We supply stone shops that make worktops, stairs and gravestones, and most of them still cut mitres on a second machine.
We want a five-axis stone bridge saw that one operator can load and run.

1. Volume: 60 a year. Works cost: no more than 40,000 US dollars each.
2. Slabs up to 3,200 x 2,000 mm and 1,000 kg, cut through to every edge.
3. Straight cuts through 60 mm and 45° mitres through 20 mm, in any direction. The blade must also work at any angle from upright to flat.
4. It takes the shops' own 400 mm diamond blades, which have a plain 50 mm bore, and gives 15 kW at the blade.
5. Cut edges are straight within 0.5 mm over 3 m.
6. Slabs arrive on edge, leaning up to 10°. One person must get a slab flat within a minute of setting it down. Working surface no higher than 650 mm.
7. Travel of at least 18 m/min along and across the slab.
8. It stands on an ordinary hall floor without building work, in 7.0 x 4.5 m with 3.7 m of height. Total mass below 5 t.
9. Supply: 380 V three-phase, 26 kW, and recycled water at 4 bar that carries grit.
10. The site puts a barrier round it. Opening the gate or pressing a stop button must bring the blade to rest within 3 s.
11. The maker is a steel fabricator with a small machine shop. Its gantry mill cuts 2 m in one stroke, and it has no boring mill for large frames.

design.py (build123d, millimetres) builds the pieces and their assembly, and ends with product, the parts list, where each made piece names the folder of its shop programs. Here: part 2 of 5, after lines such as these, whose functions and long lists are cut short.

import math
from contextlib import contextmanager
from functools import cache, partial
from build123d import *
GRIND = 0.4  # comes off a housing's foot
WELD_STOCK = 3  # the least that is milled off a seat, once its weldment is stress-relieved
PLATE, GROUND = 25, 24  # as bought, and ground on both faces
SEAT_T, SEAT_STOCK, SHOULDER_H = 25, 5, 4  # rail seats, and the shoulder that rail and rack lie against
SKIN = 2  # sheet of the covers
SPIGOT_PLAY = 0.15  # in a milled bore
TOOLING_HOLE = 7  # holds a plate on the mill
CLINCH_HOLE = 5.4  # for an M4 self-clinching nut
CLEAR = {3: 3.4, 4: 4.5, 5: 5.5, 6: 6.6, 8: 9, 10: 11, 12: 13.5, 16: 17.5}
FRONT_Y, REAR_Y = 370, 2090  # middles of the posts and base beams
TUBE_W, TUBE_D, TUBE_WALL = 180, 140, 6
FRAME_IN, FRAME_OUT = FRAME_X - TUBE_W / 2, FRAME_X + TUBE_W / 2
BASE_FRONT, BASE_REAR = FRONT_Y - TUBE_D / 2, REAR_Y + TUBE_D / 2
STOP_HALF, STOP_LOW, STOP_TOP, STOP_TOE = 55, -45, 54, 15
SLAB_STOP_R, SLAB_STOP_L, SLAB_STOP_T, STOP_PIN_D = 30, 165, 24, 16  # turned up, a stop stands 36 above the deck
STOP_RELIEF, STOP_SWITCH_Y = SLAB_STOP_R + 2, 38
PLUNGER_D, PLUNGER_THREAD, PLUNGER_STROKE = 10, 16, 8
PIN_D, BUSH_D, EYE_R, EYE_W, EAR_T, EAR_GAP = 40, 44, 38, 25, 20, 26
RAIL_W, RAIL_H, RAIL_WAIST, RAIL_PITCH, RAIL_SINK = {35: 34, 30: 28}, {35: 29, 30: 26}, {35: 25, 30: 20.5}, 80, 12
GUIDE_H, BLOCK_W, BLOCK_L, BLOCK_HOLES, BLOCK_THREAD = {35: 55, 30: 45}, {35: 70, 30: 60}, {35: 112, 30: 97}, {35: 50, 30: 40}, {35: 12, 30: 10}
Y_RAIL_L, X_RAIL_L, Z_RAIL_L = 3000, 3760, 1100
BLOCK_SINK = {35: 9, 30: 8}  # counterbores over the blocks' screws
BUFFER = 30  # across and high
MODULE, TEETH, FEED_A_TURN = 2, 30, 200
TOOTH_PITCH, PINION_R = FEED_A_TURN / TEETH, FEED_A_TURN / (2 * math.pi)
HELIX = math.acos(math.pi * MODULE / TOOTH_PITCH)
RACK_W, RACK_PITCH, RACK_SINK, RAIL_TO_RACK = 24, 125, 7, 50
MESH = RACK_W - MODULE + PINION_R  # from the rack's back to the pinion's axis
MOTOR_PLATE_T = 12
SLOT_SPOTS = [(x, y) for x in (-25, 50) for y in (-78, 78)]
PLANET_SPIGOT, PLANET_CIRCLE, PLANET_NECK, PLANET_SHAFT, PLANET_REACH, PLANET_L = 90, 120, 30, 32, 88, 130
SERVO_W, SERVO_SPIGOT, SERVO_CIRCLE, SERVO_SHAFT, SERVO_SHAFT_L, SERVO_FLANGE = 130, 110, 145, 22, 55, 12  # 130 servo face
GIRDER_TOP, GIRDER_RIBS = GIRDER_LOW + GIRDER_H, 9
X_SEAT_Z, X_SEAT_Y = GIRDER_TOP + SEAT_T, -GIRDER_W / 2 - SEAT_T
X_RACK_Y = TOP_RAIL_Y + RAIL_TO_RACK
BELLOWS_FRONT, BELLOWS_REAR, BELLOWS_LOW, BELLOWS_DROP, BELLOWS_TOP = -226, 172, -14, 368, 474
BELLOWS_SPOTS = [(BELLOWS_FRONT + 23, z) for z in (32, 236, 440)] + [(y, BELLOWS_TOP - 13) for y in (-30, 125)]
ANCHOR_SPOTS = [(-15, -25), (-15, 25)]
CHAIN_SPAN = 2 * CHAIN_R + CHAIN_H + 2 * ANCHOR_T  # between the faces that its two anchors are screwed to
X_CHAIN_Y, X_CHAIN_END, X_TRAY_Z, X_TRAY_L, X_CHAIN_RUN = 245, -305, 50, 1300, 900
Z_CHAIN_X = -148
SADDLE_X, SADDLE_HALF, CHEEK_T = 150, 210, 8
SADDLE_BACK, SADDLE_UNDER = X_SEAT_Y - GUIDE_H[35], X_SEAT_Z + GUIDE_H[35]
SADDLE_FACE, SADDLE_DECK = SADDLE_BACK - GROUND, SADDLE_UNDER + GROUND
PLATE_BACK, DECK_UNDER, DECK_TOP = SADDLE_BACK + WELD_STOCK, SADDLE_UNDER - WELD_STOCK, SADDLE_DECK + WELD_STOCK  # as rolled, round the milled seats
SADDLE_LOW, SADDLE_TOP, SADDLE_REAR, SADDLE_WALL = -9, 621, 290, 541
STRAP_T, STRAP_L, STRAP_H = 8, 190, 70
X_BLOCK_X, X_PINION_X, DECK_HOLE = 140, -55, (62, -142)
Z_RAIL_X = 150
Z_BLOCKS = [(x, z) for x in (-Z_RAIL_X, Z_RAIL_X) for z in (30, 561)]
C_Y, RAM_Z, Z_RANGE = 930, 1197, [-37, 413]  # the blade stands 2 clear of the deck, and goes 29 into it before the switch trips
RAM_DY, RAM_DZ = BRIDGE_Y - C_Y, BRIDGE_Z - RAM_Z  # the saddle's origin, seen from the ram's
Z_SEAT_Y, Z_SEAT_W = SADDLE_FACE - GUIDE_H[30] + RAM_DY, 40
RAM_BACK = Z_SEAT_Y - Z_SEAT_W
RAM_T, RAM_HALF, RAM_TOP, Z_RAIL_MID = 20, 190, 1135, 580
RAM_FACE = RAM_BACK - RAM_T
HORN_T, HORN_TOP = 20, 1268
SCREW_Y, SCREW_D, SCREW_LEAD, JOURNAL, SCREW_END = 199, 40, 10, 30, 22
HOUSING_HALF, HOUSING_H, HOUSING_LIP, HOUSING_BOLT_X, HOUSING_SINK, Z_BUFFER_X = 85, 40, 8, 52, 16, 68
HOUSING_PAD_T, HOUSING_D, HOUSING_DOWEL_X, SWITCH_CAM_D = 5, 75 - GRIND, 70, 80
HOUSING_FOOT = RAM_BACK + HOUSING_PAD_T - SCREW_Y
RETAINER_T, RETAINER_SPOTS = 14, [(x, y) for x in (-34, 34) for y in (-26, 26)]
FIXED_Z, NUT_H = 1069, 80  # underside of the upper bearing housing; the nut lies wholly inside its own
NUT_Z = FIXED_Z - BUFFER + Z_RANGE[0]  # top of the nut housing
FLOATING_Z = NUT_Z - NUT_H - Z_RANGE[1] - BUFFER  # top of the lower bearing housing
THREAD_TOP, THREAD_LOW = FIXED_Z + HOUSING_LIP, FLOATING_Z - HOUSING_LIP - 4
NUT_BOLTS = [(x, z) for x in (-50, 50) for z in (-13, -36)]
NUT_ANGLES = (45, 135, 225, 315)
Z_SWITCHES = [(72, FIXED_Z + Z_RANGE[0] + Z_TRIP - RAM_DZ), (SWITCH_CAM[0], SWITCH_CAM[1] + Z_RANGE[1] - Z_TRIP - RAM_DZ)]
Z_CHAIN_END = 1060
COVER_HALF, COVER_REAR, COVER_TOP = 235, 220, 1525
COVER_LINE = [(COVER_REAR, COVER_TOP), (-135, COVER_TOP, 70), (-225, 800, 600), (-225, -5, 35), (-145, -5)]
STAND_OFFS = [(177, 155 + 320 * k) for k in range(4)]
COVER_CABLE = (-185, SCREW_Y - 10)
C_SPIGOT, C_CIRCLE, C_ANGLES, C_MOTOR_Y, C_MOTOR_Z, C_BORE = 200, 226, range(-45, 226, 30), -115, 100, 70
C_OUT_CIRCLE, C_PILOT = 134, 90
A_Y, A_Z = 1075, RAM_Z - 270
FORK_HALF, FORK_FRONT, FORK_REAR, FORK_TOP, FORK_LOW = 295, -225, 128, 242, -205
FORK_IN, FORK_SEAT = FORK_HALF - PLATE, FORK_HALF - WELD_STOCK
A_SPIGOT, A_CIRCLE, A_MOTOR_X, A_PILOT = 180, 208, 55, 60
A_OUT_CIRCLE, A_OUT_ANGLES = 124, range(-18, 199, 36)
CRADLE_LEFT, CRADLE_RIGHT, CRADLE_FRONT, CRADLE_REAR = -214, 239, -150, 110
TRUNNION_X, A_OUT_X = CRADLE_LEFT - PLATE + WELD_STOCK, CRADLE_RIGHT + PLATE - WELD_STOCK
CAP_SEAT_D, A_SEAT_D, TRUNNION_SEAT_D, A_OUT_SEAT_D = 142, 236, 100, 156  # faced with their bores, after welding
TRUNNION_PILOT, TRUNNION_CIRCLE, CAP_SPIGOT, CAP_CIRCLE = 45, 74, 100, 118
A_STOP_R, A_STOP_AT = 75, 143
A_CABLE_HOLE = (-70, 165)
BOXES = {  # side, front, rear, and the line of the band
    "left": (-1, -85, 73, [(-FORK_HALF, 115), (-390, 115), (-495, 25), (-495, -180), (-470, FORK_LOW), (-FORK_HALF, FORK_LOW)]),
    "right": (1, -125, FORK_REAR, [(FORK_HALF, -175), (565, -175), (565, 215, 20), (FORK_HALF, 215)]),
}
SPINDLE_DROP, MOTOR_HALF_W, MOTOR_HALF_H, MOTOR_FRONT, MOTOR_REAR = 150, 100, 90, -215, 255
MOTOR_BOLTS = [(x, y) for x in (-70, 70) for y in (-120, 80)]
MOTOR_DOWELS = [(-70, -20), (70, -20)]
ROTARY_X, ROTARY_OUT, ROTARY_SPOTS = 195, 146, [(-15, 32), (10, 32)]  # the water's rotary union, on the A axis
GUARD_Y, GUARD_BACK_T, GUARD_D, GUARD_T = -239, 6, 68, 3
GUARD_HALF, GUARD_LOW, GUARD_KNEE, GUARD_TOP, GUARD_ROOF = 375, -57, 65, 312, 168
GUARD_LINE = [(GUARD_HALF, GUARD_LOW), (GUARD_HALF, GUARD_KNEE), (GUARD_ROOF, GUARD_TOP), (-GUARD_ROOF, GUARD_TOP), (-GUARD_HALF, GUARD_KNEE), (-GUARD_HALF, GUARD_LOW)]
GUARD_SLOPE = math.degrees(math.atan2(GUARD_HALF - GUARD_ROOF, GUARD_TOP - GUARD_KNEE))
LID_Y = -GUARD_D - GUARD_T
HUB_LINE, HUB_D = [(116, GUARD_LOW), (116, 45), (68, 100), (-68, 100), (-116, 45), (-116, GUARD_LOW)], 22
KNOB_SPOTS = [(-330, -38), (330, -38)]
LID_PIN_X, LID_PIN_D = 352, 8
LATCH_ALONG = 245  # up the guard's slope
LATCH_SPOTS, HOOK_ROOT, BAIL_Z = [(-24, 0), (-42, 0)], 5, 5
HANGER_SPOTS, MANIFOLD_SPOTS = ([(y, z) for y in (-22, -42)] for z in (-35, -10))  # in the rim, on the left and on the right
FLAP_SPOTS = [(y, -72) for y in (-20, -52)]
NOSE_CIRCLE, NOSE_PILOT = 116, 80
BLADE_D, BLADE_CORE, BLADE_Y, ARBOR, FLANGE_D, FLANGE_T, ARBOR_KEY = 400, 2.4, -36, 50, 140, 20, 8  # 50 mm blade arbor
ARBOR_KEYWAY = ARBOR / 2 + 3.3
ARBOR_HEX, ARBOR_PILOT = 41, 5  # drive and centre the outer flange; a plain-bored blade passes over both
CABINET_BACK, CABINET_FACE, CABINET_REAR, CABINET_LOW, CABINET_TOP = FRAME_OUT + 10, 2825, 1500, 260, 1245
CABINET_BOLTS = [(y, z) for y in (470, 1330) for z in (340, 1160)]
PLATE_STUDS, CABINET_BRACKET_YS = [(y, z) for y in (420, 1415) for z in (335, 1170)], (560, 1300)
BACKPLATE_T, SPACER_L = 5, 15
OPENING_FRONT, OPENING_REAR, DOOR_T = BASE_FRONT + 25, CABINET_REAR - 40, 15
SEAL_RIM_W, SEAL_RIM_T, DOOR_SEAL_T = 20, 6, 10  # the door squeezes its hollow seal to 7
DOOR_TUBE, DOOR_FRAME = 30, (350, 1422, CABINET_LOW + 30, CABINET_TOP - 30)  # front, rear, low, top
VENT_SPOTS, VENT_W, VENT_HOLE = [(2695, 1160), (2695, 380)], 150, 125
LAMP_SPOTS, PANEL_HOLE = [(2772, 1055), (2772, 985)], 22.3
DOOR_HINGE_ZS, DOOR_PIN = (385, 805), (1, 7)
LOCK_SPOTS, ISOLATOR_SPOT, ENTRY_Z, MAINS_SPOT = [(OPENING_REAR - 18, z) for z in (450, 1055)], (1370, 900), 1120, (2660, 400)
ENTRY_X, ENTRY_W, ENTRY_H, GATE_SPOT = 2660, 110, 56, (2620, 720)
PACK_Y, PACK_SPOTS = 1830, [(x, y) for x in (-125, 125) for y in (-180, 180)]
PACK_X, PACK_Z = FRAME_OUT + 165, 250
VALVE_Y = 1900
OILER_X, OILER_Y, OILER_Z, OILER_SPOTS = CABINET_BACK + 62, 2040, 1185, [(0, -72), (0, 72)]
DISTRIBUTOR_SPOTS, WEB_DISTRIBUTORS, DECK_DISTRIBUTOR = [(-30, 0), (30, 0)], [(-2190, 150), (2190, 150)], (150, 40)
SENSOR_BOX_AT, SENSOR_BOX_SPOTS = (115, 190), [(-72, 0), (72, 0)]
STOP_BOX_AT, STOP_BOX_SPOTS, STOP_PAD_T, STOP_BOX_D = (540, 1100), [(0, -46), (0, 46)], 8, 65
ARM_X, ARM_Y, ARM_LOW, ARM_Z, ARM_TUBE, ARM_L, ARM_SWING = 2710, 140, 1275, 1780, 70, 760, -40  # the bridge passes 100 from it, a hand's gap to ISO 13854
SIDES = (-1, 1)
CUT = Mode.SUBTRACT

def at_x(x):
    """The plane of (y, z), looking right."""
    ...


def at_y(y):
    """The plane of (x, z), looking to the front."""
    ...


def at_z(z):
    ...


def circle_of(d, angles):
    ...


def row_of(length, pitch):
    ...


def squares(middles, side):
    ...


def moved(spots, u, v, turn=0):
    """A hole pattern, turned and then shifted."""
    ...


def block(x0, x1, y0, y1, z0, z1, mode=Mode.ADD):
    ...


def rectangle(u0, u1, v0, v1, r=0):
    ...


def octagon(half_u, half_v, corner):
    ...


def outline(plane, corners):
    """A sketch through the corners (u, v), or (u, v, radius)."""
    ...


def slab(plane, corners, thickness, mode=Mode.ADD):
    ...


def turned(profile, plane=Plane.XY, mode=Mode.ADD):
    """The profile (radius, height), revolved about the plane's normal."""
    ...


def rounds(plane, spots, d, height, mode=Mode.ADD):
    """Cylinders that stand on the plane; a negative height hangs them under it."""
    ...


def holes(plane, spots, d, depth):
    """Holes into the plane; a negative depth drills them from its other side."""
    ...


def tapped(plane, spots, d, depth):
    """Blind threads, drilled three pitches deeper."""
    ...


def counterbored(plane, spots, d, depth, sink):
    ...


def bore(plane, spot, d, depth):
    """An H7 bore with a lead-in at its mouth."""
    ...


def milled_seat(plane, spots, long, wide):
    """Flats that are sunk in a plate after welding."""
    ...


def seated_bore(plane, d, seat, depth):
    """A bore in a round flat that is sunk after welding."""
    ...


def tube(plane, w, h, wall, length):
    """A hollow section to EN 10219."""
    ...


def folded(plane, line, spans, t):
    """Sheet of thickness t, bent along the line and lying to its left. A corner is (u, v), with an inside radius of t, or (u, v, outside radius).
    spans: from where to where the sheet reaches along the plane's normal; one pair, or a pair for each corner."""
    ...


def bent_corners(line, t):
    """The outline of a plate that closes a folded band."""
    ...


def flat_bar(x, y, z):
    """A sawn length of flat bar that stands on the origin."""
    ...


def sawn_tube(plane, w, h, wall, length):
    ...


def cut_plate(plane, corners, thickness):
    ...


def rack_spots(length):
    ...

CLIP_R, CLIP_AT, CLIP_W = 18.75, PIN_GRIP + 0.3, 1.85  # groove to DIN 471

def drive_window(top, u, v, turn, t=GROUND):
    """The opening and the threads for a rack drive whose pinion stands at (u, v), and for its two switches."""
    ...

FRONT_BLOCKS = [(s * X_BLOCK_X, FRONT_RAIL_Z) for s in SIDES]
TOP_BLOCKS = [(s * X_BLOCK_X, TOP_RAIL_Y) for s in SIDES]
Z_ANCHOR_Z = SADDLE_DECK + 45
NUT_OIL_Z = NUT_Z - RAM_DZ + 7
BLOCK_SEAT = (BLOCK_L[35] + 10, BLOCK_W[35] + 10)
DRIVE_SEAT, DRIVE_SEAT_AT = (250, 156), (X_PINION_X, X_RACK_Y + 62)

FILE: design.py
def make_saddle_plate():
    t = PLATE_BACK - SADDLE_FACE
    with BuildPart() as plate:
        block(-SADDLE_HALF, SADDLE_HALF, SADDLE_FACE, PLATE_BACK, SADDLE_LOW, SADDLE_TOP)
        milled_seat(at_y(SADDLE_BACK), FRONT_BLOCKS, *BLOCK_SEAT)
        counterbored(at_y(SADDLE_FACE), squares(FRONT_BLOCKS, BLOCK_HOLES[35]), 8, GROUND, BLOCK_SINK[35])
        counterbored(at_y(PLATE_BACK), squares(Z_BLOCKS, BLOCK_HOLES[30]), 8, -t, BLOCK_SINK[30] + WELD_STOCK)
        holes(at_y(SADDLE_FACE), moved(NUT_BOLTS, 0, NUT_Z - RAM_DZ) + [(0, NUT_OIL_Z)], CLEAR[10], t)
        holes(at_y(SADDLE_FACE), Z_SWITCHES, 12, t)
    return plate.part


def make_saddle_deck():
    top, t = at_z(DECK_TOP), DECK_TOP - DECK_UNDER
    with BuildPart() as deck:
        block(-SADDLE_HALF, SADDLE_HALF, PLATE_BACK, SADDLE_REAR, DECK_UNDER, DECK_TOP)
        slab(top, rectangle(-SADDLE_HALF - 20, -85, 165, SADDLE_REAR + 20, 12), -t, CUT)  # the cables rise here
        milled_seat(at_z(SADDLE_UNDER), TOP_BLOCKS, *BLOCK_SEAT)
        milled_seat(top, [DRIVE_SEAT_AT], *DRIVE_SEAT)
        drive_window(top, X_PINION_X, X_RACK_Y + MESH, 90, t)
        counterbored(top, squares(TOP_BLOCKS, BLOCK_HOLES[35]), 8, t, BLOCK_SINK[35] + WELD_STOCK)
        holes(top, moved(SENSOR_BOX_SPOTS, *SENSOR_BOX_AT) + moved(DISTRIBUTOR_SPOTS, *DECK_DISTRIBUTOR), 6, t)
        holes(top, [DECK_HOLE], 16, t)  # for an oil line
    return deck.part


def make_saddle_cheek():
    inner, clear = X_SEAT_Y - 33, X_SEAT_Z + 36
    under = [(SADDLE_FACE, SADDLE_LOW), (inner, SADDLE_LOW), (inner, clear, 6), (55, clear, 6), (55, GIRDER_TOP + 15), (135, GIRDER_TOP + 15, 6), (135, BELLOWS_DROP)]
    over = [(BELLOWS_REAR, BELLOWS_DROP), (BELLOWS_REAR, DECK_UNDER, 6), (SADDLE_REAR, DECK_UNDER), (SADDLE_REAR, SADDLE_WALL), (-10, SADDLE_WALL, 6), (-10, SADDLE_TOP), (SADDLE_FACE, SADDLE_TOP)]
    with BuildPart() as cheek:
        slab(at_x(-CHEEK_T / 2), under + over, CHEEK_T)
        holes(at_x(CHEEK_T / 2), BELLOWS_SPOTS, 4, CHEEK_T)
    return cheek.part


def make_cheek_strap():
    """Stiffens the cheek's top, behind the upper Z blocks."""
    return flat_bar(STRAP_T, STRAP_L, STRAP_H)


def make_saddle_wall():
    with BuildPart() as wall:
        block(-SADDLE_HALF, SADDLE_HALF, SADDLE_REAR - CHEEK_T, SADDLE_REAR, DECK_TOP, DECK_TOP + 60)
        holes(at_y(SADDLE_REAR - CHEEK_T), moved(ANCHOR_SPOTS, Z_CHAIN_X, Z_ANCHOR_Z, 90), 6, CHEEK_T)
    return wall.part


def make_x_chain_arm():
    side, low = -SADDLE_HALF - CHEEK_T, X_TRAY_Z + CHAIN_SPAN
    with BuildPart() as arm:
        folded(Plane.XZ, [(X_CHAIN_END - 50, low), (side, low), (side, SADDLE_UNDER + 50)], (-X_CHAIN_Y - 45, -X_CHAIN_Y + 55), 4)
        holes(at_z(low), moved(ANCHOR_SPOTS, X_CHAIN_END, X_CHAIN_Y, 180), CLEAR[6], -4)
    return arm.part


def make_nut_housing():
    """Its back is ground to the measured gap, and its screws are tightened last, where the ball screw has put it."""
    back = SADDLE_FACE + RAM_DY - SCREW_Y
    with BuildPart() as housing:
        block(-HOUSING_HALF, HOUSING_HALF, back + GRIND - 80, back, -NUT_H, 0)
        bore(Plane.XY, (0, 0), 63, NUT_H)  # ball nut to DIN 69051
        tapped(Plane.XY, circle_of(78, NUT_ANGLES), 8, 20)
        tapped(at_y(back), NUT_BOLTS, 10, -20)
    return housing.part


# Ram

HOUSING_BOLTS = [(s * HOUSING_BOLT_X, HOUSING_H / 2) for s in SIDES]
HOUSING_DOWELS = [(s * HOUSING_DOWEL_X, HOUSING_H / 2) for s in SIDES]
HOUSING_ZS = (FIXED_Z, FLOATING_Z - HOUSING_H)


def make_ram_plate():
    neck = SLOT_SPOTS[-1][1] + HORN_T / 2
    half = [(RAM_HALF, 0), (RAM_HALF, RAM_TOP), (neck, RAM_TOP, 12), (neck, HORN_TOP - 18)]
    with BuildPart() as plate:
        slab(at_y(RAM_BACK), half + [(-c[0], *c[1:]) for c in half[::-1]], RAM_T)
        for z in HOUSING_ZS:
            holes(at_y(RAM_FACE), moved(HOUSING_BOLTS, 0, z), 10, RAM_T)
            holes(at_y(RAM_FACE), moved(HOUSING_DOWELS, 0, z), 8, RAM_T)
        holes(at_y(RAM_FACE), moved(ANCHOR_SPOTS, Z_CHAIN_X, Z_CHAIN_END, 90), 6, RAM_T)
        slab(at_y(RAM_BACK), rectangle(-70, 70, 620, 980, 40), RAM_T, CUT)  # reaches the nut and its oil line
    return plate.part


def make_ram_shelf():
    with BuildPart() as shelf:
        block(-RAM_HALF, RAM_HALF, -135, RAM_FACE, 0, GROUND)
        bore(at_z(GROUND), (0, 0), C_SPIGOT, GROUND)
        holes(at_z(GROUND), circle_of(C_CIRCLE, C_ANGLES), 10, GROUND)
    return shelf.part


def make_ram_rib():
    return cut_plate(at_x(-6), [(-125, GROUND), (RAM_FACE - 12, GROUND), (RAM_FACE, GROUND + 12), (RAM_FACE, 760), (RAM_FACE - 30, 760), (-125, 90)], 12)


def make_switch_cam():
    return flat_bar(20, SWITCH_CAM_D, HOUSING_H)


def make_ram_seat():
    with BuildPart() as seat:
        block(-Z_RAIL_L / 2, Z_RAIL_L / 2, -Z_SEAT_W / 2, Z_SEAT_W / 2, -Z_SEAT_W, 0)
        block(-Z_RAIL_L / 2, Z_RAIL_L / 2, -Z_SEAT_W / 2, -RAIL_W[30] / 2, 0, SHOULDER_H)
        tapped(Plane.XY, [(x, 0) for x in row_of(Z_RAIL_L, RAIL_PITCH)], 8, 20)
    return seat.part


def make_housing_pad():
    """Milled and reamed in one setting with the rail seats."""
    with BuildPart() as pad:
        block(-HOUSING_HALF, HOUSING_HALF, 0, HOUSING_PAD_T, 0, HOUSING_H)
        holes(Plane.XZ, HOUSING_BOLTS, CLEAR[10], HOUSING_PAD_T)
        holes(Plane.XZ, HOUSING_DOWELS, 8, HOUSING_PAD_T)
    return pad.part


def make_motor_horn():
    """Carries the lift motor."""
    low = FIXED_Z + HOUSING_H + 15
    with BuildPart() as horn:
        slab(at_x(-HORN_T / 2), [(RAM_BACK, low), (230, low), (230, 1180), (265, 1225), (265, HORN_TOP), (RAM_BACK, HORN_TOP)], HORN_T)
        tapped(at_z(HORN_TOP), sorted({(0, SCREW_Y + x) for x, _ in SLOT_SPOTS}), 8, 18)
    return horn.part


def make_stand_off():
    length = COVER_HALF - SKIN - Z_RAIL_X - Z_SEAT_W / 2
    with BuildPart() as post:
        rounds(Plane.XY, [(0, 0)], 16, -length)
        tapped(Plane.XY, [(0, 0)], 6, 14)
    return post.part


def make_bearing_housing():
    foot = HOUSING_FOOT
    with BuildPart() as housing:
        block(-HOUSING_HALF, HOUSING_HALF, foot, foot + HOUSING_D, 0, HOUSING_H)
        bore(at_z(HOUSING_H), (0, 0), 62, HOUSING_H - HOUSING_LIP)  # two 7206, or one 6206
        holes(at_z(HOUSING_H), [(0, 0)], 54, HOUSING_H)
        counterbored(at_y(foot + HOUSING_D), HOUSING_BOLTS, 10, -HOUSING_D, HOUSING_SINK)
        holes(at_y(foot), HOUSING_DOWELS, 8, 16)
        tapped(at_z(HOUSING_H), RETAINER_SPOTS, 8, 18)
        tapped(Plane.XY, [(s * Z_BUFFER_X, 0) for s in SIDES], 8, -13)
    return housing.part


def make_bearing_retainer():
    with BuildPart() as retainer:
        slab(Plane.XY, rectangle(-46, 46, -36, 36, 6), RETAINER_T)
        holes(at_z(RETAINER_T), [(0, 0)], 54, RETAINER_T)
        holes(at_z(RETAINER_T), RETAINER_SPOTS, CLEAR[8], RETAINER_T)
    return retainer.part


def make_slide_cover_front():
    with BuildPart() as cover:
        folded(Plane.YZ, COVER_LINE, (SKIN - COVER_HALF, COVER_HALF - SKIN), SKIN)
        slab(at_z(COVER_TOP), rectangle(-70, 70, SCREW_Y - 70, COVER_REAR + 20, 10), -SKIN, CUT)  # the lift motor looks out here
        slab(at_z(COVER_TOP), rectangle(COVER_CABLE[0] - 12, COVER_CABLE[0] + 12, COVER_CABLE[1] - 14, COVER_REAR + 20, 8), -SKIN, CUT)
    return cover.part


def make_slide_cover_side():
    with BuildPart() as side:
        slab(at_x(-SKIN / 2), COVER_LINE[:-1] + [(COVER_REAR, COVER_LINE[-1][1])], SKIN)
        holes(at_x(SKIN / 2), STAND_OFFS, CLEAR[6], SKIN)
    return side.part


# Fork and cradle

CHEEK_LOW = [(FORK_REAR, -150), (75, FORK_LOW), (-100, FORK_LOW), (FORK_FRONT, -50)]  # inside the circle that the guard swings round


def cleat_heights(name):
    heights = [c[1] for c in BOXES[name][3]]
    return min(heights) + SKIN + 10, max(heights) - SKIN - 10


CLEAT_SPOTS = [(-40, 0), (40, 0)]


def cleat_spots(name):
    return [p for z in cleat_heights(name) for p in moved(CLEAT_SPOTS, 0, z)]


def make_fork_top():
    with BuildPart() as top:
        block(-FORK_IN, FORK_IN, FORK_FRONT, 50, FORK_TOP - GROUND, FORK_TOP)
        bore(at_z(FORK_TOP), (0, C_Y - A_Y), C_PILOT, GROUND)
        holes(at_z(FORK_TOP), moved(circle_of(C_OUT_CIRCLE, 8), 0, C_Y - A_Y), CLEAR[12], GROUND)
        holes(at_z(FORK_TOP), [(x, y) for x in (-160, 160) for y in (-180, 0)], TOOLING_HOLE, GROUND)
    return top.part


def make_left_fork_cheek():
    face = at_x(-FORK_HALF)
    with BuildPart() as cheek:
        slab(face, [(FORK_FRONT, FORK_TOP), (75, FORK_TOP), *CHEEK_LOW[1:]], PLATE)
        seated_bore(face, CAP_SPIGOT, CAP_SEAT_D, -PLATE)
        holes(face, circle_of(CAP_CIRCLE, range(30, 360, 60)), 8, -PLATE)
        holes(face, cleat_spots("left"), CLEAR[6], -PLATE)
    return cheek.part


def make_right_fork_cheek():
    face = at_x(FORK_HALF)
    with BuildPart() as cheek:
        slab(face, [(FORK_FRONT, FORK_TOP), (FORK_REAR, FORK_TOP), *CHEEK_LOW], -PLATE)
        seated_bore(face, A_SPIGOT, A_SEAT_D, PLATE)
        holes(face, circle_of(A_CIRCLE, 12), 10, PLATE)
        holes(face, cleat_spots("right"), CLEAR[6], PLATE)
        holes(face, [A_CABLE_HOLE], 36, PLATE)
    return cheek.part


def make_fork_front():
    """Closes the fork, with a brow that throws the water onto the guard."""
    brow = FORK_FRONT - 33
    with BuildPart() as front:
        folded(Plane.YZ, [(FORK_FRONT, FORK_TOP), (brow, FORK_TOP), (brow, 203), (FORK_FRONT - SKIN, 190), (FORK_FRONT - SKIN, -45)], (-FORK_HALF, FORK_HALF), SKIN)
        slab(at_y(FORK_FRONT), rectangle(-150, 262, -70, 110, 10), SKIN, CUT)  # the hose swings through here
    return front.part


def make_splash_skirt():
    with BuildPart() as skirt:
        turned(rectangle(86, 90, 0, 20))
    return skirt.part


def make_stop_post():
    with BuildPart() as post:
        rounds(Plane.XY, [(0, 0)], 30, 29)
    return post.part


def box_band(name):
    _, front, rear, line = BOXES[name]
    with BuildPart() as band:
        folded(Plane.XZ, line, (SKIN - rear, -front - SKIN), SKIN)
    return band.part


def make_bearing_box_band():
    return box_band("left")


def make_servo_box_band():
    return box_band("right")


def make_bearing_box_end():
    return cut_plate(at_y(SKIN / 2), bent_corners(BOXES["left"][3], SKIN), SKIN)


def make_servo_box_end():
    return cut_plate(at_y(SKIN / 2), bent_corners(BOXES["right"][3], SKIN), SKIN)


def make_box_cleat():
    with BuildPart() as cleat:
        block(-6, 6, -60, 60, -10, 10)
        holes(at_x(6), CLEAT_SPOTS, 6, 12)
    return cleat.part


CRADLE_LOW = MOTOR_HALF_H - SPINDLE_DROP
CRADLE_CHEEK = [(CRADLE_FRONT, CRADLE_LOW - 24), (CRADLE_REAR, CRADLE_LOW - 24), (CRADLE_REAR, -10), (50, 85), (-65, 85), (CRADLE_FRONT, -10)]
CRADLE_TOOLING = [(-120, -15), (-95, 20), (90, -15)]


def make_cradle_plate():
    with BuildPart() as plate:
        block(CRADLE_LEFT, CRADLE_RIGHT, CRADLE_FRONT, CRADLE_REAR, CRADLE_LOW, CRADLE_LOW + GROUND)
        holes(at_z(CRADLE_LOW), MOTOR_BOLTS, CLEAR[12], -GROUND)
        holes(at_z(CRADLE_LOW), MOTOR_DOWELS, 10, -GROUND)
        holes(at_z(CRADLE_LOW), moved(ROTARY_SPOTS, ROTARY_X, 0), 6, -GROUND)
    return plate.part


def make_left_cradle_cheek():
    face = at_x(CRADLE_LEFT - PLATE)
    with BuildPart() as cheek:
        slab(face, CRADLE_CHEEK, PLATE)
        seated_bore(face, TRUNNION_PILOT, TRUNNION_SEAT_D, -PLATE)
        holes(face, CRADLE_TOOLING, TOOLING_HOLE, -PLATE)
        holes(face, circle_of(TRUNNION_CIRCLE, 4), 10, -PLATE)
        holes(face, circle_of(2 * A_STOP_R, [A_STOP_AT]), 12, -PLATE)
    return cheek.part


def make_right_cradle_cheek():
    face = at_x(CRADLE_RIGHT + PLATE)
    with BuildPart() as cheek:
        slab(face, CRADLE_CHEEK, -PLATE)
        seated_bore(face, A_PILOT, A_OUT_SEAT_D, PLATE)
        holes(face, CRADLE_TOOLING, TOOLING_HOLE, PLATE)
        holes(face, circle_of(A_OUT_CIRCLE, A_OUT_ANGLES), CLEAR[12], PLATE)
    return cheek.part


TRUNNION_L = FORK_SEAT + TRUNNION_X
PILOT_R, SPIGOT_R = TRUNNION_PILOT / 2 - 0.02, CAP_SPIGOT / 2 - 0.02  # f7 in H7
JOURNAL_R = 40.01 / 2  # k5, for a 6208
TRUNNION_PROFILE = [(0, -10), (PILOT_R - 1, -10), (PILOT_R, -9), (PILOT_R, 0), (47, 0), (47, 15), (24, 15), (24, TRUNNION_L - 18), (JOURNAL_R, TRUNNION_L - 18), (JOURNAL_R, TRUNNION_L + 5), (19, TRUNNION_L + 6), (0, TRUNNION_L + 6)]
CAP_T, CAP_FLOAT = 16, 2  # the reducer locates the cradle along A; the 6208 floats both ways
CAP_PROFILE = [(12.5, CAP_T), (66, CAP_T), (68, CAP_T - 2), (68, 0), (SPIGOT_R, 0), (SPIGOT_R, -21), (SPIGOT_R - 1, -22), (41, -22), (40, -21), (40, CAP_FLOAT), (35, CAP_FLOAT), (35, 8), (12.5, 8)]


def make_trunnion():
    with BuildPart() as trunnion:
        turned(TRUNNION_PROFILE)
        turned(rectangle(CLIP_R, PIN_D, TRUNNION_L, TRUNNION_L + CLIP_W), mode=CUT)
        holes(at_z(15), circle_of(TRUNNION_CIRCLE, 4), CLEAR[10], 15)
    return trunnion.part


def make_bearing_cap():
    with BuildPart() as cap:  # bore 80 H7 for a 6208; a puller goes through the hole in the middle
        turned(CAP_PROFILE)
        holes(at_z(CAP_T), circle_of(CAP_CIRCLE, range(30, 360, 60)), CLEAR[8], CAP_T)
    return cap.part


# Guard and blade flanges


def make_guard_back():
    """The guard is open below; in use the machine stands behind the site's barrier, whose gate is in the stop circuit."""
    with BuildPart() as back:
        slab(Plane.XZ, bent_corners(GUARD_LINE, GUARD_T), GUARD_BACK_T)
        holes(at_y(-GUARD_BACK_T), [(0, 0)], NOSE_PILOT + 0.5, GUARD_BACK_T)
        holes(at_y(-GUARD_BACK_T), circle_of(NOSE_CIRCLE, 4), CLEAR[8], GUARD_BACK_T)
    return back.part


def make_guard_rim():
    with BuildPart() as rim:
        folded(Plane.XZ, GUARD_LINE, (GUARD_BACK_T, GUARD_D), GUARD_T)
        for s, spots in zip(SIDES, (HANGER_SPOTS, MANIFOLD_SPOTS)):
            holes(at_x(s * GUARD_HALF), spots, CLEAR[5], s * GUARD_T)
    return rim.part


def make_knob_lug():
    with BuildPart() as lug:
        block(-14, GUARD_HALF - GUARD_T - KNOB_SPOTS[1][0], -5, 5, -15, 15)
        holes(at_y(-5), [(0, 0)], 6, 10)
        holes(at_y(-5), [(LID_PIN_X - KNOB_SPOTS[1][0], 0)], LID_PIN_D + 0.5, 10)  # the lid hangs here by its pin while it is fastened
    return lug.part


def make_latch_keeper():
    """Welded on the rim, on edge; the latch's bail hooks into its notch."""
    with BuildPart() as keeper:
        slab(at_y(GUARD_T / 2), [(0, -30), (2 * HOOK_ROOT, -30, 4), (2 * HOOK_ROOT, 13, 3), (0, 13, 3)], GUARD_T)
        slab(at_y(GUARD_T / 2), rectangle(HOOK_ROOT, 20, BAIL_Z - 2.5, BAIL_Z + 1.5, 0.8), GUARD_T, CUT)
    return keeper.part


def latch_places():
    """On the lid's slanted edges, with x pointing out over the edge and z to the front."""
    slope = math.radians(GUARD_SLOPE)
    x, z = GUARD_HALF - LATCH_ALONG * math.sin(slope), GUARD_KNEE + LATCH_ALONG * math.cos(slope)
    return [at_y(LID_Y).location * Pos(s * x, z) * Rot(0, 0, 90 - s * (90 - GUARD_SLOPE)) for s in SIDES]


def make_guard_lid():
    with BuildPart() as lid:
        slab(at_y(-GUARD_D), bent_corners(GUARD_LINE, GUARD_T), GUARD_T)
        slab(at_y(-GUARD_D), rectangle(-80, 80, GUARD_LOW - 40, 65, 30), GUARD_T, CUT)  # clears the arbor nut
        holes(at_y(LID_Y), KNOB_SPOTS, CLEAR[6], GUARD_T)
        for place in latch_places():
            holes(Plane(place), LATCH_SPOTS, 3, GUARD_T)
    return lid.part


def make_hub_rim():
    with BuildPart() as rim:
        folded(Plane.XZ, HUB_LINE, (0, HUB_D), GUARD_T)
    return rim.part


def make_hub_face():
    return cut_plate(Plane.XZ, bent_corners(HUB_LINE, GUARD_T), GUARD_T)


def make_lid_rib():
    return cut_plate(at_z(-GUARD_T / 2), [(0, 0), (165, 0), (165, -4), (0, -16)], GUARD_T)


def make_flap_hanger():
    with BuildPart() as hanger:
        slab(Plane.YZ, rectangle(-GUARD_D, -4, -84, -22, 3), -GUARD_T)
        holes(Plane.YZ, HANGER_SPOTS + FLAP_SPOTS, CLEAR[5], GUARD_T)
    return hanger.part


def make_splash_flap():
    with BuildPart() as flap:
        slab(Plane.YZ, rectangle(-70, 40, -165, -62, 3), 4)
        holes(Plane.YZ, FLAP_SPOTS, CLEAR[5], -4)
    return flap.part


FLANGE_RIM = FLANGE_D / 2 - 18
FLANGE_PROFILE = [(ARBOR / 2, 2.5), (ARBOR / 2 + 1, 1.5), (FLANGE_RIM, 1.5), (FLANGE_RIM, 0), (FLANGE_D / 2, 0), (FLANGE_D / 2, 10), (42, FLANGE_T), (ARBOR / 2, FLANGE_T)]


def make_blade_flange():
    with BuildPart() as flange:  # it grips the blade with its rim only
        turned(FLANGE_PROFILE)
        block(0, ARBOR_KEYWAY, -ARBOR_KEY / 2, ARBOR_KEY / 2, 0, FLANGE_T, CUT)
    return flange.part


OUTER_BORE = [(ARBOR_HEX / 2, FLANGE_T), (ARBOR_HEX / 2, ARBOR_PILOT + 1.5), (ARBOR / 2, ARBOR_PILOT + 1.5)]


def make_outer_flange():
    with BuildPart() as flange:  # the hexagon keeps it from undoing the nut when the spindle brakes
        turned(FLANGE_PROFILE[:-1] + OUTER_BORE)
        slab(Plane.XY, hexagon(ARBOR_HEX + 0.2), FLANGE_T, CUT)
    return flange.part


# Cabinet, power pack's shelf and pendant post


def make_cabinet_rail():
    with BuildPart() as rail:
        block(0, 10, FRONT_Y - 40, REAR_Y + 40, -30, 30)
        holes(at_x(10), sorted({(y, 0) for y, _ in CABINET_BOLTS}), 8, 10)
        holes(at_x(10), moved(VALVE_SPOTS, VALVE_Y, 0), 6, 10)
    return rail.part


VALVE_SPOTS = [(-45, 0), (45, 0)]
ENTRIES, ENTRY_SPOTS = [(ENTRY_X, ENTRY_Z), MAINS_SPOT], [(-72, 0), (72, 0)]
DOOR_HINGE_SPOTS = [(-14, -20), (-14, 20)]
VENT_SCREWS = squares(VENT_SPOTS, VENT_W - 12)
FRONT_NUTS = VENT_SCREWS + [p for z in DOOR_HINGE_ZS for p in moved(DOOR_HINGE_SPOTS, CABINET_FACE, z)]
REAR_NUTS = [p for entry in ENTRIES for p in moved(ENTRY_SPOTS, *entry)]


def make_cabinet_shell():
    front, rear = BASE_FRONT, CABINET_REAR
    line = [(CABINET_FACE, OPENING_REAR), (CABINET_FACE, rear), (CABINET_BACK, rear), (CABINET_BACK, front), (CABINET_FACE, front), (CABINET_FACE, OPENING_FRONT)]
    with BuildPart() as shell:
        folded(Plane.XY, line, (CABINET_LOW + SKIN, CABINET_TOP - SKIN), SKIN)
        for x, z in VENT_SPOTS:
            block(x - VENT_HOLE / 2, x + VENT_HOLE / 2, front, front + SKIN, z - VENT_HOLE / 2, z + VENT_HOLE / 2, CUT)
        holes(at_y(front), LAMP_SPOTS, PANEL_HOLE, SKIN)
        holes(at_y(front), FRONT_NUTS, CLINCH_HOLE, SKIN)
        for x, z in ENTRIES:
            block(x - ENTRY_W / 2, x + ENTRY_W / 2, rear - SKIN, rear, z - ENTRY_H / 2, z + ENTRY_H / 2, CUT)
        holes(at_y(rear), REAR_NUTS, CLINCH_HOLE, -SKIN)
        holes(at_y(rear), [GATE_SPOT], PANEL_HOLE, -SKIN)
        holes(at_x(CABINET_BACK), CABINET_BOLTS, CLEAR[8], -SKIN)
    return shell.part


def make_cabinet_end():
    return cut_plate(Plane.XY, rectangle(CABINET_BACK, CABINET_FACE, BASE_FRONT, CABINET_REAR, 2 * SKIN), SKIN)


def make_cabinet_door():
    face = CABINET_FACE + DOOR_T
    with BuildPart() as door:
        folded(Plane.XY, [(CABINET_FACE, BASE_FRONT), (face, BASE_FRONT), (face, CABINET_REAR), (CABINET_FACE, CABINET_REAR)], (CABINET_LOW, CABINET_TOP), SKIN)
        holes(at_x(face), [*LOCK_SPOTS, ISOLATOR_SPOT], PANEL_HOLE, SKIN)
    return door.part


def make_seal_upright():
    return flat_bar(SEAL_RIM_T, SEAL_RIM_W, CABINET_TOP - CABINET_LOW)


def make_seal_rail():
    return flat_bar(SEAL_RIM_T, OPENING_REAR - OPENING_FRONT, SEAL_RIM_W)


def make_door_rail():
    front, rear, _, _ = DOOR_FRAME
    return sawn_tube(at_y(rear), DOOR_TUBE, DOOR_TUBE, SKIN, rear - front)


def make_door_stile():
    _, _, low, top = DOOR_FRAME
    return sawn_tube(at_z(low + DOOR_TUBE), DOOR_TUBE, DOOR_TUBE, SKIN, top - low - 2 * DOOR_TUBE)


DEVICES = {  # what it is, grams, (width, height, depth), and where it hangs on the mounting plate
    "Servo drive": ("AC servo drive 3 x 380 V, 1.5 kW, 5.4 A, 14 A peak, with safe torque off", 2200, (75, 190, 180), [(540 + 95 * k, 900) for k in range(6)]),
    "Spindle inverter": ("frequency inverter 3 x 380 V, 15 kW, 32 A, 400 W loss, with safe torque off, brake chopper, heat sink and fan", 7500, (180, 300, 200), [(1180, 860)]),
    "Braking resistor": ("aluminium-cased braking resistor 40 ohm, 10 kJ a stop, with thermal switch", 600, (215, 60, 30), [(900, 1110)]),
    "Isolator": ("main switch with circuit breaker, 3 poles, 63 A", 1400, (80, 130, 90), [ISOLATOR_SPOT]),
    "CNC": ("five-axis CNC controller, EtherCAT, 24 V 30 W", 1800, (220, 150, 70), [(560, 600)]),
    "IO module": ("I/O module, 16 inputs and 16 relay outputs, 24 V", 450, (150, 100, 60), [(780, 600)]),
    "Power supply": ("power supply 380 V to 24 V 240 W, 10 A, fused", 1000, (60, 125, 115), [(920, 600)]),
    "Safety relay": ("safety relay 24 V: three two-channel inputs, feedback loop, instant and delayed contacts", 400, (90, 100, 115), [(1005, 600)]),
    "Contactor": ("contactor, 3 poles, 65 A, coil 24 V, with mirror contact", 1100, (70, 125, 120), [(1100, 560), (1270, 560), (1185, 560)]),
    "Terminal rail": ("terminal strip on DIN rail, with earth bar, 63 A", 900, (560, 50, 50), [(800, 410)]),
    "Drive breaker": ("circuit breaker, 3 poles, C16", 350, (54, 85, 70), [(1125 + 56 * k, 412) for k in range(3)]),
    "Spindle breaker": ("circuit breaker, 3 poles, C40", 350, (54, 85, 70), [(1293, 412)]),
    "Pump breaker": ("motor protection switch, 3 poles, 4 to 6.3 A", 350, (54, 85, 70), [(1349, 412)]),
    "Control breaker": ("circuit breaker, 3 poles, C6", 350, (54, 85, 70), [(1370, 640)]),
}


def device_ears(height):
    return [(0, s * (height / 2 + 8)) for s in SIDES]


DEVICE_SPOTS = [p for _, _, size, spots in DEVICES.values() for spot in spots for p in moved(device_ears(size[1]), *spot)]


def make_mounting_plate():
    with BuildPart() as plate:
        slab(Plane.YZ, rectangle(BASE_FRONT + 90, CABINET_REAR - 50, CABINET_LOW + 45, CABINET_TOP - 45, 5), -BACKPLATE_T)
        holes(Plane.YZ, PLATE_STUDS, CLEAR[8], BACKPLATE_T)
        holes(Plane.YZ, DEVICE_SPOTS, 5, BACKPLATE_T)
    return plate.part


def make_cabinet_bracket():
    return sawn_tube(Plane.YZ, 50, 50, 4, 250)


def make_pack_shelf():
    back = FRAME_OUT - PACK_X
    with BuildPart() as shelf:
        folded(Plane.XZ, [(150, 0), (back, 0, 20), (back, -120)], (-220, 220), 8)
        holes(Plane.XY, PACK_SPOTS, 8, 8)
    return shelf.part


def make_oiler_shelf():
    back = CABINET_BACK - OILER_X
    with BuildPart() as shelf:
        folded(Plane.XZ, [(50, 0), (back, 0), (back, -55)], (-85, 85), 6)
        holes(Plane.XY, OILER_SPOTS, 6, 6)
    return shelf.part


def make_stop_box_pad():
    with BuildPart() as pad:
        block(-35, 35, -60, 60, 0, STOP_PAD_T)
        holes(at_z(STOP_PAD_T), STOP_BOX_SPOTS, 6, STOP_PAD_T)
    return pad.part


def make_pendant_bracket():
    return sawn_tube(Plane.YZ, 50, 50, 4, ARM_X - ARM_TUBE / 2 - FRAME_OUT)


def make_pendant_post():
    with BuildPart() as post:
        tube(Plane.XY, ARM_TUBE, ARM_TUBE, TUBE_WALL, ARM_Z + 60 - ARM_LOW)
        holes(at_x(ARM_TUBE / 2), [(0, ARM_Z - ARM_LOW + z) for z in SOCKET_ZS], 6, TUBE_WALL)
    return post.part


SOCKET_ZS = (15, 42)


# Standard parts

HEAD_SIZES = {  # across, high, key
    "ISO4762": {6: (10, 6, 5), 8: (13, 8, 6), 10: (16, 10, 8), 12: (18, 12, 10), 16: (24, 16, 14)},
    "ISO7380": {3: (5.7, 1.65, 2), 4: (7.6, 2.2, 2.5), 5: (9.5, 2.75, 3), 6: (10.5, 3.3, 4), 8: (14, 4.4, 5)},
    "ISO10642": {6: (13.44, 3.72, 4)},
    "ISO4017": {20: (30, 12.5, 0)},
}


def hexagon(across):
    return circle_of(across / math.cos(math.pi / 6), range(0, 360, 60))

def make_screw(standard, d, length):
    across, high, key = HEAD_SIZES[standard][d]
    r = across / 2
    head = {
        "ISO4762": [(d / 2, 0), (r, 0), (r, 0.9 * high), (r - 0.1 * high, high), (0, high)],
        "ISO7380": [(d / 2, 0), (r, 0), (r, 0.2 * high), (0.8 * r, 0.6 * high), (0.45 * r + 0.2, high), (0, high)],
        "ISO10642": [(d / 2, -high), (r, 0), (0, 0)],
        "ISO4017": [(d / 2, 0), (0, 0)],
    }[standard]
    with BuildPart() as screw:
        turned([(0, -length), (d / 2 - 0.5, -length), (d / 2, 0.5 - length), *head])
        if key:
            slab(at_z(head[-1][1]), hexagon(key), -0.55 * high, CUT)
        else:
            slab(Plane.XY, hexagon(across), high)
    return screw.part


def make_nut(d, across, high):
    with BuildPart() as nut:
        slab(Plane.XY, hexagon(across), high)
        holes(at_z(high), [(0, 0)], d, high)
    return nut.part


LOCK_NUTS = {5: (8, 4.7, 6.2), 6: (10, 5.2, 7)}  # ISO 7040: across, high, and high with its collar


def make_lock_nut(d):
    across, high, whole = LOCK_NUTS[d]
    with BuildPart() as nut:
        add(make_nut(d, across, high))
        turned([(d / 2, high), (0.47 * across, high), (0.4 * across, whole), (d / 2, whole)])
    return nut.part


def make_clinch_nut():
    with BuildPart() as nut:
        turned(stepped(-0.9, (CLINCH_HOLE, 0), (7.9, 2)))
        holes(at_z(2), [(0, 0)], 4, 3)
    return nut.part


def make_stop_pin():
    with BuildPart() as pin:
        add(make_dowel(STOP_PIN_D + 0.04, 35))  # H7/s6 in its block
        holes(Plane.XY, [(0, 0)], 8, -12)
    return pin.part


PLUNGER_TIP = SLAB_STOP_R - PLUNGER_STROKE + 1 - STOP_HALF


def make_index_plunger():
    with BuildPart() as body:
        slab(Plane.XY, hexagon(19), 14)
        rounds(Plane.XY, [(0, 0)], PLUNGER_THREAD, STOP_RELIEF - STOP_HALF)
        holes(at_z(14), [(0, 0)], 6.1, 14)
        holes(at_z(PLUNGER_STROKE), [(0, 0)], PLUNGER_D + 0.05, STOP_HALF)
    return body.part


def make_plunger_pin():
    with BuildPart() as pin:
        turned([(0, PLUNGER_TIP), (PLUNGER_D / 2 - 1, PLUNGER_TIP), *stepped(PLUNGER_TIP + 1, (PLUNGER_D, 0), (6, 14), (10, 24))[1:]])
        rounds(at_x(-1.5), [(0, 35)], 32, 3)  # pull ring
        holes(at_x(1.5), [(0, 36)], 23, 3)
    return pin.part


def make_plate_spacer():
    with BuildPart() as stud:
        turned(stepped(0, (16, SPACER_L), (8, SPACER_L + 16)))
    return stud.part


def make_earth_stud():
    with BuildPart() as stud:
        turned(stepped(0, (13, 2), (6, 14)))
    return stud.part


LUG_HOLE = 6.4  # hole in the palm
LUG_B = 11  # palm width
LUG_T = 2.0  # palm thickness
LUG_L = 26  # length overall
LUG_TUBE = 6.8  # tube diameter
LUG_INNER = 4.8  # tube bore
LUG_BARREL = 9  # tube length for the crimp
LUG_MOUTH = (LUG_L - LUG_B / 2, 0, LUG_TUBE / 2)


def make_earth_lug():
    end = LUG_L - LUG_B / 2
    with BuildPart() as lug:
        with BuildSketch():
            Circle(LUG_B / 2)
            with Locations((LUG_B / 4, 0)):
                Rectangle(LUG_B / 2 + 0.2, LUG_B)
            Circle(LUG_HOLE / 2, mode=Mode.SUBTRACT)
        extrude(amount=LUG_T)
        with BuildSketch(Plane.YZ.offset(LUG_B / 2)):  # the flat palm opens into the tube
            with Locations((0, LUG_T / 2)):
                RectangleRounded(LUG_B, LUG_T, 0.2 * LUG_T)
        with BuildSketch(Plane.YZ.offset(end - LUG_BARREL)):
            with Locations((0, LUG_TUBE / 2)):
                RectangleRounded(LUG_TUBE, LUG_TUBE, LUG_TUBE / 2 - 0.02)  # as good as round
        loft()
        with BuildSketch(Plane.YZ.offset(end - LUG_BARREL)):
            with Locations((0, LUG_TUBE / 2)):
                Circle(LUG_TUBE / 2)
        extrude(amount=LUG_BARREL)
        with BuildSketch(Plane.YZ.offset(end)):
            with Locations((0, LUG_TUBE / 2)):
                Circle(LUG_INNER / 2)
        extrude(amount=-LUG_BARREL, mode=Mode.SUBTRACT)
        with Locations((end - LUG_BARREL + 1.3, 0, LUG_TUBE)):
            Cylinder(0.8, LUG_TUBE, mode=Mode.SUBTRACT)  # to see that the wire is home
    return lug.part


def make_ring(inside, outside, high):
    with BuildPart() as ring:
        turned(rectangle(inside / 2, outside / 2, 0, high))
    return ring.part


def make_slotted_nut():
    with BuildPart() as nut:
        add(make_ring(JOURNAL, 45, 9))
        with PolarLocations(22.5, 4):
            Box(4, 5, 18, mode=CUT)
    return nut.part


def make_circlip(groove, wide, t):
    with BuildPart() as clip:
        turned(rectangle(groove / 2, groove / 2 + wide, 0, t))
        block(0, groove, -2.5, 2.5, 0, t, CUT)
        holes(at_z(t), circle_of(groove + wide, (-16, 16)), 2, t)
    return clip.part


def make_bearing_ring(inside, outside, wide, outer):
    middle, depth = (inside + outside) / 4, (outside - inside) / 2
    with BuildPart() as ring:
        turned(rectangle(middle + 0.15 * depth, outside / 2, 0, wide) if outer else rectangle(inside / 2, middle - 0.15 * depth, 0, wide))
        with Locations((0, 0, wide / 2)):
            Torus(middle, 0.28 * depth + 0.04 * outer, mode=CUT if outer else Mode.ADD)
    return ring.part


def make_dowel(d, length):
    with BuildPart() as dowel:
        rounds(Plane.XY, [(0, 0)], d, length)
        chamfer(dowel.edges().filter_by(GeomType.CIRCLE), 0.1 * d)
    return dowel.part


def make_cap_plug():
    """Drawn as it is before its bore squeezes it."""
    with BuildPart() as plug:
        turned([(0, 0), (12, 0), (13.7, 2), (13.7, 6), (12, 8), (0, 8)])
    return plug.part


def make_hole_plug():
    with BuildPart() as plug:
        turned([(0, 0), (8.2, 0), (8.2, -10), (9, -10), (9.9, -TUBE_WALL), (9.4, -TUBE_WALL), (9.4, 0), (12, 0), (11, 2), (0, 3)])
    return plug.part


def make_buffer():
    with BuildPart() as buffer:
        turned([(0, -9), (4, -9), (4, 0), (BUFFER / 2, 0), (BUFFER / 2, BUFFER, 3), (0, BUFFER)])
    return buffer.part


def make_switch():
    """Its sensing face lies on z = 0 and looks down."""
    with BuildPart() as switch:
        turned([(0, 0), (6, 0), (6, SWITCH_L - 8), (4, SWITCH_L), (0, SWITCH_L)])
    return switch.part


SWITCH_L = 66


# Guides and gearing


def rail_section(size, play=0):
    w, n, h = RAIL_W[size] / 2 + play, RAIL_WAIST[size] / 2 + play, RAIL_H[size]
    half = [(w, 0), (w, h * 0.45), (n, h * 0.58), (n, h * 0.68), (w, h * 0.8), (w, h * 0.95 + play), (w - h * 0.05, h + play)]
    return half + [(-u, v) for u, v in half[::-1]]


def make_rail(size, length):  # without the caps that close its counterbores
    spots = [(x, 0) for x in row_of(length, RAIL_PITCH)]
    with BuildPart() as rail:
        slab(at_x(-length / 2), rail_section(size), length)
        holes(at_z(RAIL_H[size]), spots, CLEAR[8], RAIL_H[size])
        holes(at_z(RAIL_H[size]), spots, 14, RAIL_SINK)
    return rail.part


def make_guide_block(size):
    long, wide, top = BLOCK_L[size] / 2, BLOCK_W[size] / 2, GUIDE_H[size]
    with BuildPart() as carriage:
        block(16 - long, long - 16, -wide, wide, 7, top)
        block(-long, long, 1 - wide, wide - 1, 7, top - 3)  # end caps with double wipers
        slab(at_x(-long), rail_section(size, 0.1), 2 * long, CUT)
        holes(at_z(top), squares([(0, 0)], BLOCK_HOLES[size]), 8, BLOCK_THREAD[size])
    return carriage.part


PRESSURE = math.atan(math.tan(math.radians(20)) / math.cos(HELIX))  # in the plane of rotation
BACKLASH = 0.3


def make_rack(length):
    """Its back lies on x = 0, and the middle of a tooth gap on y = 0."""
    pitch_line, lean = RACK_W - MODULE, math.tan(HELIX) * RACK_W
    flank = [(pitch_line + h, TOOTH_PITCH / 4 + h * math.tan(PRESSURE)) for h in (-1.25 * MODULE, MODULE)]
    tooth = flank + [(x, TOOTH_PITCH - y) for x, y in flank[::-1]]
    teeth = [p for k in range(round(length / TOOTH_PITCH)) for p in moved(tooth, 0, k * TOOTH_PITCH - length / 2 - lean / 2)]
    with BuildPart() as rack:
        extrude(outline(Plane.XY, [(0, teeth[0][1]), *teeth, (0, teeth[-1][1])]), math.hypot(lean, RACK_W), dir=Vector(0, lean, RACK_W).normalized())
        counterbored(at_z(RACK_W), rack_spots(length), 6, RACK_W, RACK_SINK)
    return rack.part


PINION_LOW = GUIDE_H[35] + GROUND + MOTOR_PLATE_T - PLANET_REACH  # above the rack's seat
HUB_SCREW = (-24, 35)  # draws the pinion's slit hub shut


def make_pinion():
    """A tooth points to -x, level with the middle of the rack."""
    base, face, twist = PINION_R * math.cos(PRESSURE), 25, -math.degrees(math.tan(HELIX) / PINION_R)

    def half_tooth(r):
        roll = math.acos(min(base / r, 1))
        return math.degrees((TOOTH_PITCH / 2 - BACKLASH) / (2 * PINION_R) + math.tan(PRESSURE) - PRESSURE - math.tan(roll) + roll)

    radii = [PINION_R + k * MODULE for k in (-1.25, 0, 1)]
    flanks = [(r, -half_tooth(r)) for r in radii] + [(r, half_tooth(r)) for r in radii[::-1]]
    with BuildPart() as pinion:
        sections = []
        for z in (0, face / 2, face):
            turn = twist * (z + PINION_LOW - RACK_W / 2)
            sections.append(outline(at_z(z), [circle_of(2 * r, [turn + 360 * k / TEETH + a])[0] for k in range(TEETH) for r, a in flanks]))
        loft(sections)
        turned(stepped(face, (52, face + 2), (68, PLANET_REACH - PLANET_NECK - 1)))
        block(-40, 0, -40, 40, face, face + 2, CUT)
        block(-40, 0, -1, 1, face, PLANET_REACH, CUT)
        counterbored(at_y(-30), [HUB_SCREW], 8, 30, 22)
        holes(Plane.XZ, [HUB_SCREW], 8, 30)
        holes(Plane.XY, [(0, 0)], PLANET_SHAFT, -PLANET_REACH)
        block(0, PLANET_SHAFT / 2 + 3.3, -5, 5, 0, PLANET_REACH, CUT)  # key 10 x 8 to DIN 6885
    return pinion.part


def room_for(profile, play=0.06):
    """The hollow in which a turned part of a bought unit runs."""
    heights = sorted({z for _, z in profile})
    for low, high in zip(heights, heights[1:]):
        r = max(a[0] for a, b in zip(profile, profile[1:]) if min(a[1], b[1]) <= low and high <= max(a[1], b[1]))
        rounds(at_z(low - play), [(0, 0)], 2 * (r + play), high - low + 2 * play, CUT)


def stepped(start, *steps):
    """The profile of a shaft: from start, each (diameter, end)."""
    profile, z = [(0, start)], start
    for d, end in steps:
        profile += [(d / 2, z), (d / 2, end)]
        z = end
    return profile + [(0, z)]


def rotor_profile(length):
    return stepped(-SERVO_SHAFT_L, (SERVO_SHAFT, 22), (72, length - 60), (20, length - 30))


def make_servo_stator(length):
    half, cap = SERVO_W / 2, length - 36
    with BuildPart() as stator:
        slab(Plane.XY, octagon(half, half, 8), SERVO_FLANGE)
        slab(at_z(SERVO_FLANGE), octagon(half, half, 40), cap - SERVO_FLANGE)
        turned([(0, cap), (46, cap), (46, length, 5), (0, length)])  # encoder cap
        rounds(at_x(40), [(0, length - 18)], 26, SERVO_PLUG - 40)  # keyed M23 plug for power, brake and encoder
        rounds(Plane.XY, [(0, 0)], SERVO_SPIGOT - 0.04, -5)
        holes(at_z(SERVO_FLANGE), circle_of(SERVO_CIRCLE, 4), CLEAR[8], SERVO_FLANGE)
        room_for(rotor_profile(length))
    return stator.part


SERVO_PLUG = 78


def make_servo_rotor(length):
    with BuildPart() as rotor:
        turned(rotor_profile(length))
        block(0, SERVO_SHAFT / 2 + 2.5, -3, 3, 4 - SERVO_SHAFT_L, -12)  # key 6 x 6
    return rotor.part


def servo_seat(plane):
    holes(plane, [(0, 0)], SERVO_SPIGOT, 6)
    holes(plane, [(0, 0)], 30, 10)
    holes(plane, circle_of(SERVO_CIRCLE, 4), 8, 16)


def make_reducer_input(profile):
    """The first gear of a reducer, keyed on the servo's shaft. Its origin lies in the servo's face."""
    with BuildPart() as gear:
        turned(profile)
        holes(Plane.XY, [(0, 0)], SERVO_SHAFT, SERVO_SHAFT_L + 1)
        block(0, SERVO_SHAFT / 2 + 2.8, -3, 3, -SERVO_SHAFT_L, 0, CUT)
    return gear.part


PLANET_INPUT = stepped(-95, (20, -74), (44, -8))
PLANET_OUTPUT = stepped(-PLANET_REACH, (PLANET_SHAFT, -PLANET_NECK - 1), (42, 10), (84, 55))
SWIVEL_INPUT = stepped(-70, (40, -56), (36, -8))
SWIVEL_DROP = GROUND + RAM_Z - A_Z - FORK_TOP
SWIVEL_OUTPUT = stepped(-SWIVEL_DROP - 8, (C_PILOT - 0.04, -SWIVEL_DROP), (170, -10), (184, 10), (82, 30), (189.8, 44), (82, 72))
TILT_INPUT = stepped(-62, (36, -8))
TILT_DROP = FORK_SEAT - A_OUT_X
TILT_OUTPUT = stepped(-TILT_DROP - 8, (A_PILOT - 0.04, -TILT_DROP), (150, -8), (166, 8), (150, 20))


def make_planetary_case():
    with BuildPart() as case:
        turned(stepped(-PLANET_NECK, (PLANET_SPIGOT - 0.04, 0), (100, 75)))
        slab(Plane.XY, octagon(52, 52, 6), 16)
        slab(at_z(75), octagon(SERVO_W / 2, SERVO_W / 2, 8), PLANET_L - 75)
        holes(Plane.XY, circle_of(PLANET_CIRCLE, 4), 8, -16)
        servo_seat(at_z(PLANET_L))
        room_for(PLANET_OUTPUT)
        with Locations((0, 0, PLANET_L)):
            room_for(PLANET_INPUT)
    return case.part


def make_planetary_output():
    with BuildPart() as carrier:
        turned(PLANET_OUTPUT)
        block(0, PLANET_SHAFT / 2 + 3, -5, 5, 4 - PLANET_REACH, -PLANET_NECK - 6)
        with Locations((0, 0, PLANET_L)):
            room_for(PLANET_INPUT, 0.5)
    return carrier.part


def make_swivel_case():
    with BuildPart() as case:
        turned(stepped(-29, (C_SPIGOT - SPIGOT_PLAY, 0), (250, 22), (200, 70)))
        slab(at_z(22), moved(octagon(SERVO_W / 2, SERVO_W / 2, 8), 0, C_MOTOR_Y), C_MOTOR_Z - 22)
        holes(Plane.XY, circle_of(C_CIRCLE, C_ANGLES), CLEAR[10], -22)
        holes(at_z(-29), [(0, 0)], 190, -12)
        room_for(SWIVEL_OUTPUT)
        block(-10, 10, C_MOTOR_Y, 0, 30, 44, CUT)  # the input gear meets the centre gear here
        with Locations((0, C_MOTOR_Y, C_MOTOR_Z)):
            servo_seat(Plane.XY)
            room_for(SWIVEL_INPUT)
    return case.part


def make_swivel_output():
    with BuildPart() as flange:
        turned(SWIVEL_OUTPUT)
        holes(at_z(72), [(0, 0)], C_BORE, 200)
        holes(at_z(-SWIVEL_DROP), circle_of(C_OUT_CIRCLE, 8), 12, -20)
    return flange.part


def make_tilt_case():
    with BuildPart() as case:
        turned(stepped(-GROUND, (A_SPIGOT - SPIGOT_PLAY, 0), (230, 22), (186, A_MOTOR_X)))
        holes(Plane.XY, circle_of(A_CIRCLE, 12), CLEAR[10], -22)
        holes(at_z(-GROUND), [(0, 0)], 170, -12)
        room_for(TILT_OUTPUT)
        with Locations((0, 0, A_MOTOR_X)):
            servo_seat(Plane.XY)
            room_for(TILT_INPUT)
    return case.part


def make_tilt_output():
    with BuildPart() as flange:
        turned(TILT_OUTPUT)
        holes(at_z(-TILT_DROP), circle_of(A_OUT_CIRCLE, A_OUT_ANGLES), 12, -20)
        with Locations((0, 0, A_MOTOR_X)):
            room_for(TILT_INPUT, 0.5)
    return flange.part


def make_ball_screw():  # without its ball track
    with BuildPart() as screw:
        turned(stepped(THREAD_LOW - 21, (JOURNAL, THREAD_LOW - 17.6), (28.6, THREAD_LOW - 16), (JOURNAL, THREAD_LOW), (SCREW_D, THREAD_TOP), (JOURNAL, THREAD_TOP + 72), (SCREW_END, THREAD_TOP + 110)))
        block(0, SCREW_END / 2 + 2.5, -3, 3, THREAD_TOP + 78, THREAD_TOP + 106)  # key 6 x 6
    return screw.part


def make_ball_nut():
    with BuildPart() as nut:
        turned(stepped(-79, (62.97, 0), (93, 14)))
        block(-50, 50, -35, 35, -79, 14, Mode.INTERSECT)
        holes(at_z(14), [(0, 0)], SCREW_D + 0.4, 93)
        holes(at_z(14), circle_of(78, NUT_ANGLES), CLEAR[8], 14)
    return nut.part


COUPLING_SCREWS = [(-22, 14), (-22, 66)]  # draw its two slit hubs shut


def make_coupling():
    with BuildPart() as coupling:
        turned(stepped(0, (65, 30), (58, 50), (65, 80)))
        holes(Plane.XY, [(0, 0)], SCREW_END, -40)
        holes(at_z(80), [(0, 0)], PLANET_SHAFT, 40)
        block(0, SCREW_END / 2 + 2.8, -3, 3, 0, 40, CUT)
        block(0, PLANET_SHAFT / 2 + 3.3, -5, 5, 40, 80, CUT)
        for end, root in ((0, 28), (80, 52)):
            block(-40, 0, -1, 1, end, root, CUT)
            block(-40, 0, -40, 40, root - 1, root + 1, CUT)
        counterbored(at_y(30), COUPLING_SCREWS, 8, -30, 22)
        holes(Plane.XZ, COUPLING_SCREWS, 8, -30)
    return coupling.part


# Saw motor and blade, drawn about the guard's origin

ALONG_SPINDLE = Plane((0, 0, 0), (1, 0, 0), (0, 1, 0))
FLANGE_BACK, FLANGE_FRONT = BLADE_Y + BLADE_CORE / 2 + FLANGE_T, BLADE_Y - BLADE_CORE / 2 - FLANGE_T
